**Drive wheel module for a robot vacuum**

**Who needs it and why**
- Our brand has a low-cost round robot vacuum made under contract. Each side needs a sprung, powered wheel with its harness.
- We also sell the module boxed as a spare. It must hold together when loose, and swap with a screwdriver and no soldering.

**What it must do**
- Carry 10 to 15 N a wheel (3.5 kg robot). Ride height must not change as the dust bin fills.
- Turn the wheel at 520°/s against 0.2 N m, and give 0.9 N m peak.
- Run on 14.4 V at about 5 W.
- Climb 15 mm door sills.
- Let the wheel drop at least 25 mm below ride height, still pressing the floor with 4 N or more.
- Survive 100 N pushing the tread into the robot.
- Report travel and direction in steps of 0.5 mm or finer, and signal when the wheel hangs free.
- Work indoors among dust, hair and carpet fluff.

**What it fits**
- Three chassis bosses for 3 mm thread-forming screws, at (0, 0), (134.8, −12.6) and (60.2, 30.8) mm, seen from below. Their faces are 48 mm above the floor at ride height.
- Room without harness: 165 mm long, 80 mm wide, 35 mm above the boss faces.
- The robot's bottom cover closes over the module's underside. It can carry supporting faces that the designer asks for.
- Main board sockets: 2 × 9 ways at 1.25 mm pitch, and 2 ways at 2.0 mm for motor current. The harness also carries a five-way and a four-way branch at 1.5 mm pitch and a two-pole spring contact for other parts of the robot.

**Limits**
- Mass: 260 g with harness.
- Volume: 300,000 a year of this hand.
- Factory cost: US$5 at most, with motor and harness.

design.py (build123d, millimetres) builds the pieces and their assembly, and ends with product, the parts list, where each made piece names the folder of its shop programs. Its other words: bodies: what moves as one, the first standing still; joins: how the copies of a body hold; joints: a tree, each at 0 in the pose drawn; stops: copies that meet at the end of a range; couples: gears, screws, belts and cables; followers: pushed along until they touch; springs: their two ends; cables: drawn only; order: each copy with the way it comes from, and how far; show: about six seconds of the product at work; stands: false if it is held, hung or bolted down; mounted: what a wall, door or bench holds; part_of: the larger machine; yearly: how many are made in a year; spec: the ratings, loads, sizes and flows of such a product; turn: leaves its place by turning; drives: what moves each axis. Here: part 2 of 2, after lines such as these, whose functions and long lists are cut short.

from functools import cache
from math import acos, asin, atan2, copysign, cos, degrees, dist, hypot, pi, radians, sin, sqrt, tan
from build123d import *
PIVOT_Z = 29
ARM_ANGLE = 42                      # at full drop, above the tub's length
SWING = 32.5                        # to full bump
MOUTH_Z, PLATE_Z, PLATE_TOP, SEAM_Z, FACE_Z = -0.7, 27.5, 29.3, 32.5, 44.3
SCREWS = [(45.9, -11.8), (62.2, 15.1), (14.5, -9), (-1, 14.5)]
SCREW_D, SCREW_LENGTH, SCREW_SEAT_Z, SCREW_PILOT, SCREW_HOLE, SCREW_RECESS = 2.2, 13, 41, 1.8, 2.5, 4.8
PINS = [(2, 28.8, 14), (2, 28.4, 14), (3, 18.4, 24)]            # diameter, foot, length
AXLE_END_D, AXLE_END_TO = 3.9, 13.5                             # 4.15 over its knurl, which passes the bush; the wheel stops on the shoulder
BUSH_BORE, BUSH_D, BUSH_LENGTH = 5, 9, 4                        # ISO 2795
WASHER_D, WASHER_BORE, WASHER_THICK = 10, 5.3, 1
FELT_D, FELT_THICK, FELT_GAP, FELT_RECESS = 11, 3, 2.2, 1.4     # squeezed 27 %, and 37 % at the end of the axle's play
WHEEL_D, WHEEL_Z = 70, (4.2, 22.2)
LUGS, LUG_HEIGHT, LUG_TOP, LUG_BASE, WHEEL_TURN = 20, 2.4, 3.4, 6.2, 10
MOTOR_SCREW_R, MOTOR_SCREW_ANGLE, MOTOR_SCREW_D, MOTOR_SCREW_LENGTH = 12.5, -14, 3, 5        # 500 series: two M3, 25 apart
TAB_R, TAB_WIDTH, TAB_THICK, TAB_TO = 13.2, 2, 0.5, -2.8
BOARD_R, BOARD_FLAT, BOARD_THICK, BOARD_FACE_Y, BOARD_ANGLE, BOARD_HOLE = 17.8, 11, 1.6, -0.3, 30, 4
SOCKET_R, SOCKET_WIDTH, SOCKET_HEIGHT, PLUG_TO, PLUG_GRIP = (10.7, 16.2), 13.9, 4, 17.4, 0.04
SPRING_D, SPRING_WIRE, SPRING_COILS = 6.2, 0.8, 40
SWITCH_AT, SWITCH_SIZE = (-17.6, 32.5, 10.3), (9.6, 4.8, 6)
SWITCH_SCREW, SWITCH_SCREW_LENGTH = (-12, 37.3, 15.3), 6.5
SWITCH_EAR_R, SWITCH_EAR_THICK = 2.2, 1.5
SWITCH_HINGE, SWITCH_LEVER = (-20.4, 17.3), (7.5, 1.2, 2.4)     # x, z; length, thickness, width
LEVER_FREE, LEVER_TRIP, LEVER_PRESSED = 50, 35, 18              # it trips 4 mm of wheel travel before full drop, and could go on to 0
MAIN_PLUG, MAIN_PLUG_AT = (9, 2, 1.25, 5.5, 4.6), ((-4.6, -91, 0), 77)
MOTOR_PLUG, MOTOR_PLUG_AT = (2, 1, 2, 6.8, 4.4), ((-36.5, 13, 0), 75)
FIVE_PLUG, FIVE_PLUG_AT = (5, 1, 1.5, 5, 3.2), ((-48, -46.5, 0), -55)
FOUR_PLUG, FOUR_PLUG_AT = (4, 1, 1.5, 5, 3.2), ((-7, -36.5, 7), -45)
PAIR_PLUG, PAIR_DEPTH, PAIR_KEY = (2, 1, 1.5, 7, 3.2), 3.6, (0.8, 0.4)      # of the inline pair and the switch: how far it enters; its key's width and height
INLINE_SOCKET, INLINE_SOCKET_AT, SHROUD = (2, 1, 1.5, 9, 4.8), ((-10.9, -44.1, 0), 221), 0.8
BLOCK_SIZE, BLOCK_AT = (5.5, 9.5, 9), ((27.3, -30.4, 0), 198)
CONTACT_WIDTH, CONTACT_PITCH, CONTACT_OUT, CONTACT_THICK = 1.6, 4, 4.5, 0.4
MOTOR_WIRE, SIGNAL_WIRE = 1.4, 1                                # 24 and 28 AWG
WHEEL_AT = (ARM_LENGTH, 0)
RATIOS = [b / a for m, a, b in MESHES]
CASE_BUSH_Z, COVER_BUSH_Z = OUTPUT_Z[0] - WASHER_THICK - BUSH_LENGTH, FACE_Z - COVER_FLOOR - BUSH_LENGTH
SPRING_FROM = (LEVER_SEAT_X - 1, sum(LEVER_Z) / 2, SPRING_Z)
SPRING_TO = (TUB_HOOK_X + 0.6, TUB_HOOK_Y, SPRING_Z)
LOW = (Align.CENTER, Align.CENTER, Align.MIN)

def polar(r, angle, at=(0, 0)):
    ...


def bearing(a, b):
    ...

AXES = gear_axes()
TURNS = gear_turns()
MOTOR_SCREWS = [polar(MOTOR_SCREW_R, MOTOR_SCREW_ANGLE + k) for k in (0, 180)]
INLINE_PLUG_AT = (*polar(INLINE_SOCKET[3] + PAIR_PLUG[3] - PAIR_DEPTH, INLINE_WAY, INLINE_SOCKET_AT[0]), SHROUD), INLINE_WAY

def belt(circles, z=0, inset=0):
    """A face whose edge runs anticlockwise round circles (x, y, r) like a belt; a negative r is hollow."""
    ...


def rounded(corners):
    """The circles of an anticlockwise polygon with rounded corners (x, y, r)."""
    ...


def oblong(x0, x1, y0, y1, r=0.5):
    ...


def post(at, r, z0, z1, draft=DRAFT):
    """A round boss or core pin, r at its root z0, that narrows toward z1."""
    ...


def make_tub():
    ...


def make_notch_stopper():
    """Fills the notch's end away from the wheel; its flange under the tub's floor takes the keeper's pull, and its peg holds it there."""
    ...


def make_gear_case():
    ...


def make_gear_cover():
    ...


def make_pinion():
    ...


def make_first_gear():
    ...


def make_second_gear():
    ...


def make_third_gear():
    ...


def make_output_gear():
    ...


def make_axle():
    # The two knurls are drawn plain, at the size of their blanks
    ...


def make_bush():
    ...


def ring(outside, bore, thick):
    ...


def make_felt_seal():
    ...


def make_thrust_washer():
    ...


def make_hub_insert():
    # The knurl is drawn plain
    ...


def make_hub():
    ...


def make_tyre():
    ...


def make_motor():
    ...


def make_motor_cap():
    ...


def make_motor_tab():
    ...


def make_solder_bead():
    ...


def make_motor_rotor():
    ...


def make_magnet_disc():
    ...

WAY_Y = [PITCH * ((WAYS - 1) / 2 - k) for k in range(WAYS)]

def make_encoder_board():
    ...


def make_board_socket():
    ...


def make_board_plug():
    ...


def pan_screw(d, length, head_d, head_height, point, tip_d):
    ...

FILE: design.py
@cache
def make_cover_screw():
    return pan_screw(SCREW_D, SCREW_LENGTH, 4.2, 1.8, 1.8, 0.4)


@cache
def make_switch_screw():
    return pan_screw(SCREW_D, SWITCH_SCREW_LENGTH, 4.2, 1.8, 1.8, 0.4)


@cache
def make_motor_screw():
    return pan_screw(MOTOR_SCREW_D, MOTOR_SCREW_LENGTH, 5.6, 2.4, 0.35, 2.3)


@cache
def make_pin(d, length):
    with BuildPart() as pin:
        Cylinder(d / 2, length, align=LOW)
        chamfer(pin.edges().filter_by(GeomType.CIRCLE), d / 10)
    return pin.part


SPRING_FITTED = round(dist(SPRING_FROM, SPRING_TO), 1)


@cache
def make_spring():
    return ring(SPRING_D, SPRING_D - 2 * SPRING_WIRE, SPRING_FITTED)


# ---- Plugs. The wires leave along x, from the face at x = 0.
def cavities(plug):
    ways, rows, pitch, depth, height = plug
    return [(0, pitch * (k - (ways - 1) / 2), height / 2 + 2 * (row - (rows - 1) / 2)) for row in range(rows) for k in range(ways)]


def housing(plug):
    ways, rows, pitch, depth, height = plug
    width, back = ways * pitch + 1, (Align.MAX, Align.CENTER, Align.MIN)
    with BuildPart() as body:
        Box(depth, width, height, align=back)
        Box(1, width + 1.2, height, align=back)
        with Locations(*[(-depth, y, z) for x, y, z in cavities(plug)]):
            Box(2, 0.7, 0.7, mode=Mode.SUBTRACT)
        with Locations(*[(-depth / 2, y, height) for x, y, z in cavities(plug)[:ways]]):
            Box(2, 0.6, 0.8, mode=Mode.SUBTRACT)
    return body.part


@cache
def make_main_plug():
    return housing(MAIN_PLUG)


@cache
def make_motor_plug():
    return housing(MOTOR_PLUG)


@cache
def make_five_way_plug():
    return housing(FIVE_PLUG)


@cache
def make_four_way_plug():
    return housing(FOUR_PLUG)


def pair_key(less=0):
    """The rib along the two-way plug that lets it in one way round only."""
    (_, _, _, depth, height), (wide, high) = PAIR_PLUG, PAIR_KEY
    return Solid.make_box(PAIR_DEPTH, wide - less, high + 0.2, Plane((-depth, (less - wide) / 2, height - 0.2)))


def pair_room():
    """What a socket leaves free for the two-way plug: its nose and key, less the two pins that enter it."""
    ways, _, pitch, depth, height = PAIR_PLUG
    width = ways * pitch + 1
    with BuildPart() as room:
        with Locations((-depth, 0, height / 2)):
            Box(PAIR_DEPTH, width - PLUG_GRIP, height - PLUG_GRIP, align=(Align.MIN, Align.CENTER, Align.CENTER))
        add(pair_key(-0.1))
        with Locations(*[(-depth, y, z) for x, y, z in cavities(PAIR_PLUG)]):
            Box(0.9, 0.5, 0.5, align=(Align.MIN, Align.CENTER, Align.CENTER), mode=Mode.SUBTRACT)
    return room.part


def pair_plug():
    with BuildPart() as plug:
        add([housing(PAIR_PLUG), pair_key()])
    return plug.part


@cache
def make_inline_plug():
    return pair_plug()


@cache
def make_switch_plug():
    return pair_plug()


@cache
def make_inline_socket():
    ways, _, pitch, depth, height = INLINE_SOCKET
    with BuildPart() as socket:
        Box(depth, ways * pitch + 1 + 2 * SHROUD, height, align=(Align.MAX, Align.CENTER, Align.MIN))
        add(Pos(PAIR_DEPTH - depth - PAIR_PLUG[3], 0, SHROUD) * Rot(0, 0, 180) * pair_room(), mode=Mode.SUBTRACT)
    return socket.part


@cache
def make_contact_block():
    depth, width, height = BLOCK_SIZE
    with BuildPart() as block:
        Box(depth, width, height, align=(Align.MAX, Align.CENTER, Align.MIN))
        with Locations(*[(-depth, y, height) for y in (-CONTACT_PITCH / 2, CONTACT_PITCH / 2)]):
            Box(4, CONTACT_WIDTH + 0.8, 2 * height - 2, mode=Mode.SUBTRACT)
    return block.part


@cache
def make_contact_spring():
    depth, _, height = BLOCK_SIZE
    bow = rounded([(2 - depth, 1, 0.6), (2 - depth, height - 1, 0.6), (-depth - CONTACT_OUT - 1.5, height / 2, 1.5)])
    with BuildPart() as spring:
        with BuildSketch(Plane.XZ):
            add(belt(bow))
            add(belt(bow, inset=CONTACT_THICK), mode=Mode.SUBTRACT)
        extrude(amount=CONTACT_WIDTH / 2, both=True)
    return spring.part


# ---- Drop switch. Its plug stands on edge, and points along the tub.
SWITCH_PLUG = Plane((SWITCH_AT[0] - SWITCH_SIZE[0] / 2 + PAIR_DEPTH - PAIR_PLUG[3], SWITCH_AT[1] + PAIR_PLUG[4] / 2, SWITCH_AT[2] + SWITCH_SIZE[2] / 2),
                    x_dir=(-1, 0, 0), z_dir=(0, -1, 0)).location


@cache
def make_drop_switch():
    (x, y, z), (length, width, height), (x_hinge, z_hinge) = SWITCH_AT, SWITCH_SIZE, SWITCH_HINGE
    with BuildPart() as switch:
        extrude(belt(oblong(x - length / 2, x + length / 2, y - width / 2, y + width / 2, 0.3), z), height, dir=(0, 0, 1))
        add(SWITCH_PLUG * pair_room(), mode=Mode.SUBTRACT)
        # two cheeks carry the lever
        with BuildSketch(Plane.XZ.offset(-y)):
            with Locations((x_hinge, z_hinge)):
                Circle(1.2)
                Rectangle(2.4, z_hinge - z - height, align=(Align.CENTER, Align.MAX))
        extrude(amount=width / 2, both=True)
        with Locations((x_hinge, y, z + height)):
            Box(3, SWITCH_LEVER[2] + 0.1, 3, align=LOW, mode=Mode.SUBTRACT)
        # screw ear
        extrude(belt([(*SWITCH_SCREW[:2], SWITCH_EAR_R), (x + length / 2 - 2, y + width / 2 - 0.5, 1.2)], SWITCH_SCREW[2]), SWITCH_EAR_THICK, dir=(0, 0, -1))
        add(post(SWITCH_SCREW[:2], SCREW_HOLE / 2, SWITCH_SCREW[2], SWITCH_SCREW[2] - SWITCH_EAR_THICK, 0), mode=Mode.SUBTRACT)
    return switch.part


@cache
def make_switch_lever():
    length, thick, width = SWITCH_LEVER
    with BuildPart() as lever:
        with BuildSketch(Plane.XZ.offset(-SWITCH_AT[1])):
            with Locations(polar(length / 2, LEVER_PRESSED, SWITCH_HINGE)):
                SlotCenterToCenter(length, thick, rotation=LEVER_PRESSED)
            with Locations(SWITCH_HINGE):
                Circle(0.95)
        extrude(amount=width / 2, both=True)
    return lever.part


def lying(place):
    return TUB * Pos(*place[0]) * Rot(0, 0, place[1])


# ---- Places
TUB = Rot(0, 0, -90)
ARM = TUB * Plane((0, 0, PIVOT_Z), x_dir=(cos(radians(ARM_ANGLE)), 0, sin(radians(ARM_ANGLE))), z_dir=(0, 1, 0)).location
BOARD = TUB * Plane((0, BOARD_FACE_Y + BOARD_THICK, PIVOT_Z), x_dir=(cos(radians(BOARD_ANGLE)), 0, sin(radians(BOARD_ANGLE))), z_dir=(0, -1, 0)).location
GEARS = [ARM * Pos(*at) * Rot(0, 0, turn) for at, turn in zip(AXES, TURNS)]
AXLE = ARM * Pos(*WHEEL_AT)
WHEEL = AXLE * Rot(0, 0, ARM_ANGLE - WHEEL_TURN)
SPRING = TUB * Plane(SPRING_FROM, x_dir=(*polar(1, bearing(SPRING_FROM, SPRING_TO) + 90), 0), z_dir=Vector(SPRING_TO) - Vector(SPRING_FROM)).location


def point(place, at):
    return (place * Pos(*at)).position


def in_tub(at):
    """A point or a way of the tub's own frame, in the product's."""
    return point(TUB, at)


PLUG_WAY = -in_tub((cos(radians(BOARD_ANGLE)), 0, sin(radians(BOARD_ANGLE))))


def terminals(plug, place, picks):
    """Where wires enter a plug, and the way that they leave it."""
    return [point(lying(place), cavities(plug)[k]) for k in picks], in_tub(polar(1, place[1]))


def strand(colours, d, start, via, end, lay=24, on_arm=0, step=3):
    """Wires twisted together from one row of terminals to another; their first on_arm mm swing with the arm."""
    (first, out), (last, back) = start, end
    a, b = (sum(row, Vector()) / len(row) for row in (first, last))
    path = Edge.make_spline([a, *map(in_tub, via), b], [out, -back], scale=False)
    count, radius = round(path.length / step), 0.55 * d / sin(pi / len(colours))
    side, runs = first[0] - a, [[] for _ in colours]
    for i in range(count + 1):
        s, centre, way = path.length * i / count, path.position_at(i / count), path.tangent_at(i / count)
        side = (side - way * side.dot(way)).normalized()
        fan_a, fan_b = ((1 + cos(pi * min(t / 15, 1))) / 2 for t in (s, path.length - s))
        for k, run in enumerate(runs):
            turn = 2 * pi * (s / lay + k / len(colours))
            twist = (side * cos(turn) + way.cross(side) * sin(turn)) * radius
            run.append(centre + twist * (1 - fan_a - fan_b) + (first[k] - a) * fan_a + (last[k] - b) * fan_b)
    digits = lambda v: [round(c, 2) for c in v]
    ways = lambda run: [out, *[(q - p).normalized() for p, q in zip(run, run[2:])], -back]
    return [{"d": d, "finish": colour + " plastic",
             "through": [["arm" if i * step < on_arm else "tub", digits(p), digits(way)] for i, (p, way) in enumerate(zip(run, ways(run)))]}
            for colour, run in zip(colours, runs)]


def harness():
    ways = [point(BOARD, (-PLUG_TO, y, BOARD_THICK + SOCKET_HEIGHT / 2)) for y in WAY_Y]
    main = lambda *picks: terminals(MAIN_PLUG, MAIN_PLUG_AT, picks)
    switch = [point(TUB * SWITCH_PLUG, at) for at in cavities(PAIR_PLUG)], in_tub((-1, 0, 0))
    block = [point(lying(BLOCK_AT), (0, y, BLOCK_SIZE[2] / 2)) for y in (-1, 1)], in_tub(polar(1, BLOCK_AT[1]))
    return [
        *strand(["red", "yellow"], MOTOR_WIRE, (ways[:2], PLUG_WAY),
                [(-26, -5, 21), (-36, -6, 19), (-46, -2, 17), (-60, 0, 15), (-72, 6, 12), (-77, 17, 9), (-68, 25, 6), (-54, 30, 4), (-42, 31, 2.6), (-35, 23, 2.3)],
                terminals(MOTOR_PLUG, MOTOR_PLUG_AT, (0, 1)), 44, 5),
        *strand(["red", "black", "white", "grey"], SIGNAL_WIRE, (ways[2:], PLUG_WAY),
                [(-21, -8, 15), (-25, -20, 12), (-30, -30, 9), (-38, -38, 7), (-46, -44, 7), (-48, -52, 8), (-42, -59, 7), (-33, -63, 5), (-26, -67, 4), (-19, -75, 4), (-11, -83, 4)],
                main(17, 16, 15, 14), 36, 5),
        *strand(["red", "red", "yellow", "white", "black"], SIGNAL_WIRE, terminals(FIVE_PLUG, FIVE_PLUG_AT, range(5)),
                [(-42, -51, 3), (-34, -54, 7), (-25, -56, 10), (-20, -62, 10), (-20, -69, 9), (-14, -76, 8), (-7, -83, 6)], main(13, 12, 11, 10, 9), 36),
        *strand(["green", "blue", "red", "black"], SIGNAL_WIRE, terminals(FOUR_PLUG, FOUR_PLUG_AT, range(4)),
                [(-3, -45, 9), (-6, -56, 7), (-12, -64, 5), (-13, -72, 3), (-7, -79, 2), (-2.5, -85, 1.8)], main(3, 2, 1, 0), 30),
        *strand(["red", "black"], SIGNAL_WIRE, main(7, 8),
                [(-9, -84, 1.4), (-19, -78, 1.4), (-27, -68, 1.4), (-31, -57, 2), (-36, -50, 6), (-41, -54, 12), (-48, -54, 14), (-50, -48, 13), (-43, -46, 12), (-36, -46, 12),
                 (-33, -38, 13), (-26, -29, 15), (-13, -22, 14), (3, -23, 12), (16, -29, 10), (28, -41, 7), (42, -56, 4), (41, -71, 2), (28, -79, 1.4), (14, -82, 1.4),
                 (1, -75, 1.4), (-9, -62, 1.4), (-14.5, -52, 2)], terminals(INLINE_SOCKET, INLINE_SOCKET_AT, (0, 1)), 18),
        *strand(["red", "black"], SIGNAL_WIRE, terminals(PAIR_PLUG, INLINE_PLUG_AT, (0, 1)), [(5, -33.5, 2), (14, -34.2, 2), (21, -32.8, 3.5)], block, 90),
        # the drop switch's leads
        *strand(["black", "black"], 0.8, switch,
                [(-29, 31.6, 13.2), (-30.6, 27.5, 13), (-29.6, 20, 12.6), (-28.4, 12, 12.2), (-28, 5.5, 11),
                 (-26.5, -1, 8), (-24.5, -8, 6), (-26, -15, 6.5), (-27.5, -22, 8), (-31, -30, 7.5), (-39, -37.5, 5.5), (-47.5, -43.5, 5.5),
                 (-49.5, -52.5, 6.5), (-43, -60.5, 5.5), (-34, -64.5, 3.5), (-27.5, -68.5, 2.5), (-21.5, -76.5, 2.5), (-11, -84, 2.5)], main(5, 4), 60)]


if __name__ == "__main__":
    assembly = Compound(children=[
        TUB * make_tub(),  # Tub-1
        ARM * make_gear_case(),  # Gear case-1
        ARM * make_gear_cover(),  # Gear cover-1
        *[ARM * Pos(*at, SCREW_SEAT_Z) * make_cover_screw() for at in SCREWS],  # Cover screw
        ARM * make_motor(),  # Motor-1
        ARM * make_motor_cap(),  # Motor cap-1
        *[BOARD * Pos(0, y) * make_motor_tab() for y in (TAB_R, -TAB_R)],  # Motor tab
        ARM * make_motor_rotor(),  # Motor rotor-1
        *[ARM * Pos(*at, PLATE_TOP) * make_motor_screw() for at in MOTOR_SCREWS],  # Motor screw
        GEARS[0] * make_pinion(),  # Pinion-1
        GEARS[1] * make_first_gear(),  # First gear-1
        GEARS[2] * make_second_gear(),  # Second gear-1
        GEARS[3] * make_third_gear(),  # Third gear-1
        GEARS[4] * make_output_gear(),  # Output gear-1
        *[ARM * Pos(*at, foot) * make_pin(d, length) for at, (d, foot, length) in zip(AXES[1:3], PINS)],  # Gear pin
        ARM * Pos(*AXES[3], PINS[2][1]) * make_pin(*PINS[2][::2]),  # Long gear pin-1
        GEARS[4] * make_axle(),  # Axle-1
        *[AXLE * Pos(0, 0, z) * make_bush() for z in (CASE_BUSH_Z, COVER_BUSH_Z)],  # Bush
        *[AXLE * Pos(0, 0, z) * make_thrust_washer() for z in (CASE_BUSH_Z + BUSH_LENGTH, COVER_BUSH_Z - WASHER_THICK)],  # Thrust washer
        AXLE * Pos(0, 0, AXLE_END_TO + (FELT_GAP - FELT_THICK) / 2) * make_felt_seal(),  # Felt seal-1
        WHEEL * make_hub_insert(),  # Hub insert-1
        WHEEL * make_hub(),  # Hub-1
        WHEEL * make_tyre(),  # Tyre-1
        BOARD * make_encoder_board(),  # Encoder board-1
        *[BOARD * Pos(0, y) * make_solder_bead() for y in (TAB_R, -TAB_R)],  # Solder bead
        BOARD * make_board_socket(),  # Board socket-1
        BOARD * make_board_plug(),  # Board plug-1
        ARM * make_magnet_disc(),  # Magnet disc-1
        TUB * make_notch_stopper(),  # Notch stopper-1
        SPRING * make_spring(),  # Spring-1
        TUB * make_drop_switch(),  # Drop switch-1
        TUB * make_switch_lever(),  # Switch lever-1
        TUB * Pos(*SWITCH_SCREW) * make_switch_screw(),  # Switch screw-1
        TUB * SWITCH_PLUG * make_switch_plug(),  # Switch plug-1
        lying(MAIN_PLUG_AT) * make_main_plug(),  # Main plug-1
        lying(MOTOR_PLUG_AT) * make_motor_plug(),  # Motor plug-1
        lying(FIVE_PLUG_AT) * make_five_way_plug(),  # Five-way plug-1
        lying(FOUR_PLUG_AT) * make_four_way_plug(),  # Four-way plug-1
        lying(INLINE_PLUG_AT) * make_inline_plug(),  # Inline plug-1
        lying(INLINE_SOCKET_AT) * make_inline_socket(),  # Inline socket-1
        lying(BLOCK_AT) * make_contact_block(),  # Contact block-1
        *[lying(BLOCK_AT) * Pos(0, y, 0) * make_contact_spring() for y in (-CONTACT_PITCH / 2, CONTACT_PITCH / 2)],  # Contact spring
    ])

MOTOR = "brushed DC motor 528, 14.4 V 5 W, 6500 rpm, 22 mNm and 1.5 A stalled, with rear shaft"
SWITCH = f"lever detector switch with screw ear and 2-way 1.5 mm socket, 30 V 0.1 A, sprung lever, trips at {LEVER_FREE - LEVER_TRIP} of {LEVER_FREE} deg"
CONTACTS = "two-pole spring contact connector 30 V 2 A"
INLINE = "inline connector, 2 ways, 1.5 mm pitch, keyed, 2 A"
FRONT, BACK, UP = [-1, 0, 0], [1, 0, 0], [0, 0, 1]
AXIS_AT = [list(place.position) for place in GEARS]
TREAD_AT = point(AXLE, (0, 0, sum(WHEEL_Z) / 2)) + Vector(0, 0, WHEEL_D / 2)
TRAIN = ["motor", "first gear", "second gear", "third gear", "wheel"]
TRAIN_COPIES = ["Pinion-1", "First gear-1", "Second gear-1", "Third gear-1", "Output gear-1"]

product = {
    "name": "Robot vacuum drive wheel module",
    "yearly": 300000,
    "part_of": "robot vacuum",
    "stands": False,
    "mounted": ["Tub-1"],
    "pieces": {
        "Tub": {"folder": "tub", "material": "ABS", "finish": "#141416 plastic"},
        "Notch stopper": {"folder": "notch_stopper", "material": "ABS", "finish": "#141416 plastic"},
        "Gear case": {"folder": "gear_case", "material": "ABS", "finish": "#18181a plastic"},
        "Gear cover": {"folder": "gear_cover", "material": "ABS", "finish": "#18181a plastic"},
        "Pinion": {"folder": "pinion", "material": "brass C360", "finish": "brass"},
        "First gear": {"folder": "first_gear", "material": "PA6", "finish": "#ece6d0 plastic"},
        "Second gear": {"folder": "second_gear", "material": "acetal (POM)", "finish": "white plastic"},
        "Third gear": {"folder": "third_gear", "material": "PA6", "finish": "#ece6d0 plastic"},
        "Output gear": {"folder": "output_gear", "material": "acetal (POM)", "finish": "white plastic"},
        "Axle": {"folder": "axle", "material": "stainless steel 304", "finish": "stainless steel"},
        "Felt seal": {"folder": "felt_seal", "material": "felt", "finish": "grey felt"},
        "Hub insert": {"folder": "hub_insert", "material": "brass C360", "finish": "brass"},
        "Hub": {"folder": "hub", "material": "ABS", "finish": "#1f1f23 plastic"},
        "Tyre": {"folder": "tyre", "material": "rubber NBR", "finish": "#35332f rubber"},
        "Spring": {"folder": "spring", "material": "spring steel", "finish": "nickel steel"},
        "Encoder board": {"folder": "encoder_board", "material": "FR4", "finish": "#13804a plastic"},
        "Cover screw": {"bought": f"TAPPING {SCREW_D}x{SCREW_LENGTH}", "finish": "blackened steel"},
        "Switch screw": {"bought": f"TAPPING {SCREW_D}x{SWITCH_SCREW_LENGTH}", "finish": "blackened steel"},
        "Motor screw": {"bought": f"ISO7045 M{MOTOR_SCREW_D}x{MOTOR_SCREW_LENGTH}"},      # bought with a nylon locking patch
        "Gear pin": {"bought": f"ISO2338 {PINS[0][0]}x{PINS[0][2]}"},
        "Long gear pin": {"bought": f"ISO2338 {PINS[2][0]}x{PINS[2][2]}"},
        "Bush": {"bought": f"sintered bronze bush ISO 2795 {BUSH_BORE} x {BUSH_D} x {BUSH_LENGTH}, sized and oil-impregnated", "material": "sintered bronze", "finish": "bronze", "grams": 1.2},
        "Thrust washer": {"bought": "NYLON M5"},
        "Motor": {"bought": MOTOR, "material": "steel", "finish": "zinc steel", "grams": 48,
                  "threads": [{"male": False, "d": MOTOR_SCREW_D, "pitch": 0.5, "from": [*at, PLATE_Z], "to": [*at, PLATE_Z - 4]} for at in MOTOR_SCREWS]},
        "Motor cap": {"bought": MOTOR, "material": "steel", "finish": "dark grey paint", "grams": 7},
        "Motor tab": {"bought": MOTOR, "material": "brass", "finish": "brass", "grams": 0.06},
        "Solder bead": {"bought": "lead-free solder SAC305", "material": "tin", "finish": "chrome", "grams": 0.13},
        "Motor rotor": {"bought": MOTOR, "material": "steel", "finish": "steel", "grams": 30},
        "Magnet disc": {"bought": "bonded ferrite encoder magnet 20 mm, 6 poles", "material": "ferrite", "finish": "#4a3630 plastic", "grams": 3},
        "Board socket": {"bought": "side-entry header, 6 ways, 2.0 mm pitch, 2 A", "material": "PA6", "finish": "white plastic", "grams": 0.4},
        "Board plug": {"bought": "crimp plug, 6 ways, 2.0 mm pitch, 2 A", "material": "PA6", "finish": "white plastic", "grams": 0.4},
        "Drop switch": {"bought": SWITCH, "material": "PA6", "finish": "black plastic", "grams": 0.5},
        "Switch lever": {"bought": SWITCH, "material": "acetal (POM)", "finish": "black plastic", "grams": 0.05},
        "Switch plug": {"bought": "crimp plug, 2 ways, 1.5 mm pitch, keyed, 1 A", "material": "PA6", "finish": "black plastic", "grams": 0.15},
        "Main plug": {"bought": "crimp plug, 2 x 9 ways, 1.25 mm pitch, 1 A", "material": "PA6", "finish": "white plastic", "grams": 0.8},
        "Motor plug": {"bought": "crimp plug, 2 ways, 2.0 mm pitch, 2 A", "material": "PA6", "finish": "white plastic", "grams": 0.2},
        "Five-way plug": {"bought": "crimp plug, 5 ways, 1.5 mm pitch, 1 A", "material": "PA6", "finish": "white plastic", "grams": 0.2},
        "Four-way plug": {"bought": "crimp plug, 4 ways, 1.5 mm pitch, 1 A", "material": "PA6", "finish": "white plastic", "grams": 0.2},
        "Inline plug": {"bought": INLINE, "material": "PA6", "finish": "white plastic", "grams": 0.15},
        "Inline socket": {"bought": INLINE, "material": "PA6", "finish": "white plastic", "grams": 0.25},
        "Contact block": {"bought": CONTACTS, "material": "PA6", "finish": "black plastic", "grams": 0.8},
        "Contact spring": {"bought": CONTACTS, "material": "phosphor bronze", "finish": "gold", "grams": 0.1},
    },
    "bodies": {
        # The harness's plugs and its contact block lie loose at their wires' ends; they count with the tub
        "tub": ["Tub-1", "Notch stopper-1", "Drop switch-1", "Switch screw-1", "Switch plug-1"],
        "arm": ["Gear case-1", "Gear cover-1", *[f"Cover screw-{k + 1}" for k in range(len(SCREWS))], "Motor-1", "Motor cap-1", "Motor screw-1", "Motor screw-2",
                "Gear pin-1", "Gear pin-2", "Long gear pin-1", "Bush-1", "Bush-2", "Thrust washer-1", "Thrust washer-2", "Felt seal-1",
                "Motor tab-1", "Motor tab-2", "Solder bead-1", "Solder bead-2", "Encoder board-1", "Board socket-1", "Board plug-1"],
        "motor": ["Motor rotor-1", "Pinion-1", "Magnet disc-1"],
        "first gear": ["First gear-1"],
        "second gear": ["Second gear-1"],
        "third gear": ["Third gear-1"],
        "wheel": ["Axle-1", "Output gear-1", "Hub insert-1", "Hub-1", "Tyre-1"],
        "switch lever": ["Switch lever-1"],
    },
    "joins": [
        ["Notch stopper-1", "Tub-1", "press"],
        ["Pinion-1", "Motor rotor-1", "press"], ["Magnet disc-1", "Motor rotor-1", "glue"],
        # Pins and bushes need their fits only until the cover is on: it shuts them in at both ends.
        ["Gear pin-1", "Gear case-1", "press"], ["Gear pin-2", "Gear case-1", "press"], ["Long gear pin-1", "Gear case-1", "press"],
        ["Bush-1", "Gear case-1", "press"], ["Bush-2", "Gear cover-1", "press"],
        ["Output gear-1", "Axle-1", "overmould"], ["Hub insert-1", "Axle-1", "press"], ["Hub-1", "Hub insert-1", "overmould"],
        ["Tyre-1", "Hub-1", "press"],       # stretched over the bead into the rim's channel
        *[[f"Solder bead-{k}", other, "solder"] for k in (1, 2) for other in (f"Motor tab-{k}", "Encoder board-1")],
        ["Board socket-1", "Encoder board-1", "solder"], ["Board plug-1", "Board socket-1", "press"], ["Switch plug-1", "Drop switch-1", "press"],
    ],
    "joints": [
        # The keeper holds both journals in their saddles. In the robot, half bearings of the chassis (R20.65 and R2.75) close them too
        {"name": "swing", "type": "hinge", "on": "tub", "moves": "arm", "at": [0, 0, PIVOT_Z], "axis": BACK, "range": [0, SWING]},
        *[{"name": name, "type": "hinge", "on": "arm", "moves": name, "at": at, "axis": BACK} for name, at in zip(TRAIN, AXIS_AT)],
        {"name": "switch lever", "type": "hinge", "on": "tub", "moves": "switch lever", "at": in_tub((SWITCH_HINGE[0], SWITCH_AT[1], SWITCH_HINGE[1])), "axis": FRONT,
         "range": [0, LEVER_FREE - LEVER_PRESSED]},
    ],
    "stops": [{"joint": "swing", "at": at, "between": ["Gear case-1", "Tub-1"]} for at in (0, SWING)],
    "couples": [{"follows": TRAIN[k], "drive": TRAIN[k + 1], "ratio": -RATIOS[k], "between": TRAIN_COPIES[k:k + 2]} for k in (3, 2, 1, 0)],
    "followers": [{"joint": "switch lever", "between": ["Switch lever-1", "Gear case-1"], "toward": 1}],
    "springs": [{"copy": "Spring-1", "from": ["arm", in_tub(SPRING_FROM)], "to": ["tub", in_tub(SPRING_TO)]}],
    "drives": [{"joint": "wheel", "by": ["Motor-1", "Motor rotor-1"], "rated": 0.2, "peak": 0.9, "speed": 520}],
    # Rails, all from the host's main board:
    #   14.4 V, 0.3 A running and 1.5 A stalled, from its fused reversing driver, which cuts out on a stall: motor plug, red and yellow wires, board ways 1 and 2, ferrite beads, motor tabs.
    #   5 V, 15 mA: main plug, red and black wires, ways 3 and 4, both Hall latches. Their outputs return on ways 5 and 6, white and grey.
    #   The drop switch grounds a pulled-up input through its own plug, two black wires and the main plug; the host then cuts the drive. There is no brake.
    #   The five-way and four-way plugs and the contact block pass through to other parts of the host.
    "cables": harness(),
    "order": [
        {"put": ["Tub-1"]},
        {"put": ["Drop switch-1", "Switch lever-1"], "from": UP, "travel": 30},
        {"put": ["Switch screw-1"], "from": UP, "travel": 30},
        {"group": "arm", "steps": [
            {"put": ["Gear case-1"]},
            {"put": ["Bush-1", "Gear pin-1", "Gear pin-2", "Long gear pin-1"], "from": BACK, "travel": 25},
            {"group": "motor", "steps": [
                {"put": ["Motor-1", "Motor cap-1", "Motor tab-1", "Motor tab-2", "Motor rotor-1"]},
                {"put": ["Pinion-1"], "from": BACK, "travel": 10},
                {"group": "board", "steps": [{"put": ["Encoder board-1"]}, {"put": ["Board socket-1"], "from": FRONT, "travel": 8}]},
                {"put": ["@board"], "from": FRONT, "travel": 15},
                {"put": ["Solder bead-1", "Solder bead-2"], "from": FRONT, "travel": 6},       # melted on with an iron
                {"put": ["Magnet disc-1"], "from": FRONT, "travel": 10}]},      # set on a shim over the Hall latches while its retaining compound cures
            {"put": ["@motor"], "from": FRONT, "travel": 45},
            {"put": ["Motor screw-1", "Motor screw-2"], "from": BACK, "travel": 15},
            {"put": ["Thrust washer-1"], "from": BACK, "travel": 15},
            # The output gear and the hub are moulded round their inserts, not pushed over them
            {"group": "axle", "steps": [{"put": ["Axle-1"]}, {"put": ["Output gear-1"], "from": BACK, "travel": 22}]},
            {"put": ["@axle"], "from": BACK, "travel": 35},
            {"put": ["Felt seal-1"], "from": FRONT, "travel": 15},
            {"group": "wheel", "steps": [{"put": ["Hub insert-1"]}, {"put": ["Hub-1"], "from": BACK, "travel": 20}, {"put": ["Tyre-1"], "from": BACK, "travel": 20}]},
            {"put": ["@wheel"], "from": FRONT, "travel": 30},               # pressed to the shoulder while the axle's other end stands bare on the anvil
            {"put": ["Third gear-1"], "from": BACK, "travel": 25},
            {"put": ["First gear-1"], "from": BACK, "travel": 15},
            {"put": ["Second gear-1"], "from": BACK, "travel": 15},
            {"put": ["Thrust washer-2"], "from": BACK, "travel": 10},       # teeth and pins are greased here
            {"group": "cover", "steps": [{"put": ["Gear cover-1"]}, {"put": ["Bush-2"], "from": FRONT, "travel": 15}]},
            {"put": ["@cover"], "from": BACK, "travel": 15},
            {"put": [f"Cover screw-{k + 1}" for k in range(len(SCREWS))], "from": BACK, "travel": 20}]},
        {"put": ["@arm"], "turn": {"at": [0, 0, PIVOT_Z], "axis": BACK, "angle": SWING / 2}, "from": UP, "travel": 50},
        {"put": ["Notch stopper-1"], "from": [0, 0, -1], "travel": 12},     # with the arm at full drop, where the keeper is clear of the notch
        {"put": ["Spring-1"], "from": [0, 0, -1], "travel": 12},    # hooked on the arm, then stretched onto the tub's hook
        {"put": ["Board plug-1"], "from": PLUG_WAY, "travel": 10},
        {"put": ["Switch plug-1"], "from": in_tub((-1, 0, 0)), "travel": 15},
        # These come crimped to the harness, with the inline pair mated
        {"put": ["Main plug-1", "Motor plug-1", "Five-way plug-1", "Four-way plug-1"], "from": UP, "travel": 15},
        {"put": ["Inline plug-1", "Inline socket-1"], "from": FRONT, "travel": 15},
        {"put": ["Contact block-1", "Contact spring-1", "Contact spring-2"], "from": UP, "travel": 15},
    ],
    "show": [{"move": {"swing": 27}, "seconds": 1}, {"move": {"wheel": 360}, "seconds": 2, "steady": True}, {"move": {"swing": SWING, "wheel": 450}, "seconds": 0.6},
             {"move": {"swing": 20, "wheel": 540}, "seconds": 0.6}, {"move": {"wheel": 360}, "seconds": 1, "steady": True}, {"move": {"swing": 0}, "seconds": 1}],
    "spec": {"grams": 230, "volts": 14.4, "watts": 5,
             "loads": [{"joint": "wheel", "newton_metres": 0.9}, {"on": "Tyre-1", "newtons": 100, "way": [0, 0, -1], "at": TREAD_AT}]},
}
